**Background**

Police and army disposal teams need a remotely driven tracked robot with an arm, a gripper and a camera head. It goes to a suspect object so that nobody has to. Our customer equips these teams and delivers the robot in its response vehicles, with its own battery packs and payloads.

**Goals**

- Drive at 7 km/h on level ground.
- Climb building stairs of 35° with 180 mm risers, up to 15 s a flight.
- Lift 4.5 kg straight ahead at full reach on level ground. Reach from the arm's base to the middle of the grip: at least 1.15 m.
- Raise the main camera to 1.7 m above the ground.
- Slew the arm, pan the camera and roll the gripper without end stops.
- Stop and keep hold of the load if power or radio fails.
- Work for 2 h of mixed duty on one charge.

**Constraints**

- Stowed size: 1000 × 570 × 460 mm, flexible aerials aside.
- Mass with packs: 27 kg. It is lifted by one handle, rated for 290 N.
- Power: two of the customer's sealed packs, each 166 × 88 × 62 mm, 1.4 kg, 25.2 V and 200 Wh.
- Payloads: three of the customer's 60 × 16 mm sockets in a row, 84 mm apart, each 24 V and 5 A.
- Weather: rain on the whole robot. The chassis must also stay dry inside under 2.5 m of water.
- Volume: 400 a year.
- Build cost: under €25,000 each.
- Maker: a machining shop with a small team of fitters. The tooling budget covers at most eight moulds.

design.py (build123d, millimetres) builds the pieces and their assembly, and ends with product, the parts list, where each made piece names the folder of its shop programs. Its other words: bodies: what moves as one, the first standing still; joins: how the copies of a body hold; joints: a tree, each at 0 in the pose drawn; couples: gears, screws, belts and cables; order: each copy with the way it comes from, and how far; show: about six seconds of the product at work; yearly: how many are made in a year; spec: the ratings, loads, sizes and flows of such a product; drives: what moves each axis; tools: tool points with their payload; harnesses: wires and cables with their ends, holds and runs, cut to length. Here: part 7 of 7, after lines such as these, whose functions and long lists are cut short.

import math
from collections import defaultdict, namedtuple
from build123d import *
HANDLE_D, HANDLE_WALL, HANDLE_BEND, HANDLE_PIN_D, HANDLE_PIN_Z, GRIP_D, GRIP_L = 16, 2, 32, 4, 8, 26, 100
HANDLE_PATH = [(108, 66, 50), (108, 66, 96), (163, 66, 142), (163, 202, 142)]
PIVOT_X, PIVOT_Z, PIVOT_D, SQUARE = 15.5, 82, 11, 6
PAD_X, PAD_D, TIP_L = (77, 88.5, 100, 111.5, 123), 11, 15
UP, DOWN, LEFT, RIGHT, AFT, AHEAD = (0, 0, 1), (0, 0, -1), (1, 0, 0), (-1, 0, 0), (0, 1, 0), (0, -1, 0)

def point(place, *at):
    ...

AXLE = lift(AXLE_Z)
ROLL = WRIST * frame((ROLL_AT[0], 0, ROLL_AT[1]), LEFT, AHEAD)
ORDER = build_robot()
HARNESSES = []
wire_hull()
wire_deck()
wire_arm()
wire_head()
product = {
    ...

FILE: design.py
    # The robot tips at an arm moment of 30 N m over the front axle, 58 N m to the side, and 119 N m, loaded, over the tips of the lowered flippers.
    # From the encoders of flippers, turret and arm, the shoulder's current and the attitude sensor the controller holds the arm's moment to 48 N m
    # to the side and 25 N m ahead, and to less on a slope. Only with the flipper tips on the ground in front, where it then keeps them, does it allow more:
    # 85 N m at speed (a stop adds 17), and the 103 N m of the full load at full reach, with link 3 folded back, on level ground
    # at 5 degrees a second with ramps of 1 s (a stop adds 1).
    "tools": [{"on": "Palm-1", "at": point(ROLL, 0, 0, PIVOT_Z + PAD_X[2]), "payload_kg": 4.5}],
    "harnesses": HARNESSES,
    "order": ORDER,
    "show": [
        {"move": {"left track": 360, "right track": 360, "shoulder": 45, "elbow 1": 50, "elbow 2": 45, "head tilt": -20, "flippers": -40}, "seconds": 2},
        {"move": {"shoulder": 92, "elbow 1": 40, "elbow 2": 5, "head tilt": 20, "gripper roll": 5, "flippers": 42.7}, "seconds": 1.5},
        {"move": {"fingers": 85}, "seconds": 1},
        {"move": {"shoulder": 65, "elbow 1": 100, "elbow 2": 75, "turret": 45, "gripper roll": 95, "head pan": -60, "head tilt": -30}, "seconds": 2},
    ],
    "spec": {"grams": 27000, "size": [513, None, None], "volts": 24, "run_hours": 2, "loads": [{"on": "Handle-1", "newtons": 325, "way": UP, "at": point(AXLE, *Vector(HANDLE_PATH[-1]) - (0, GRIP_L / 2, 0))}]},
}
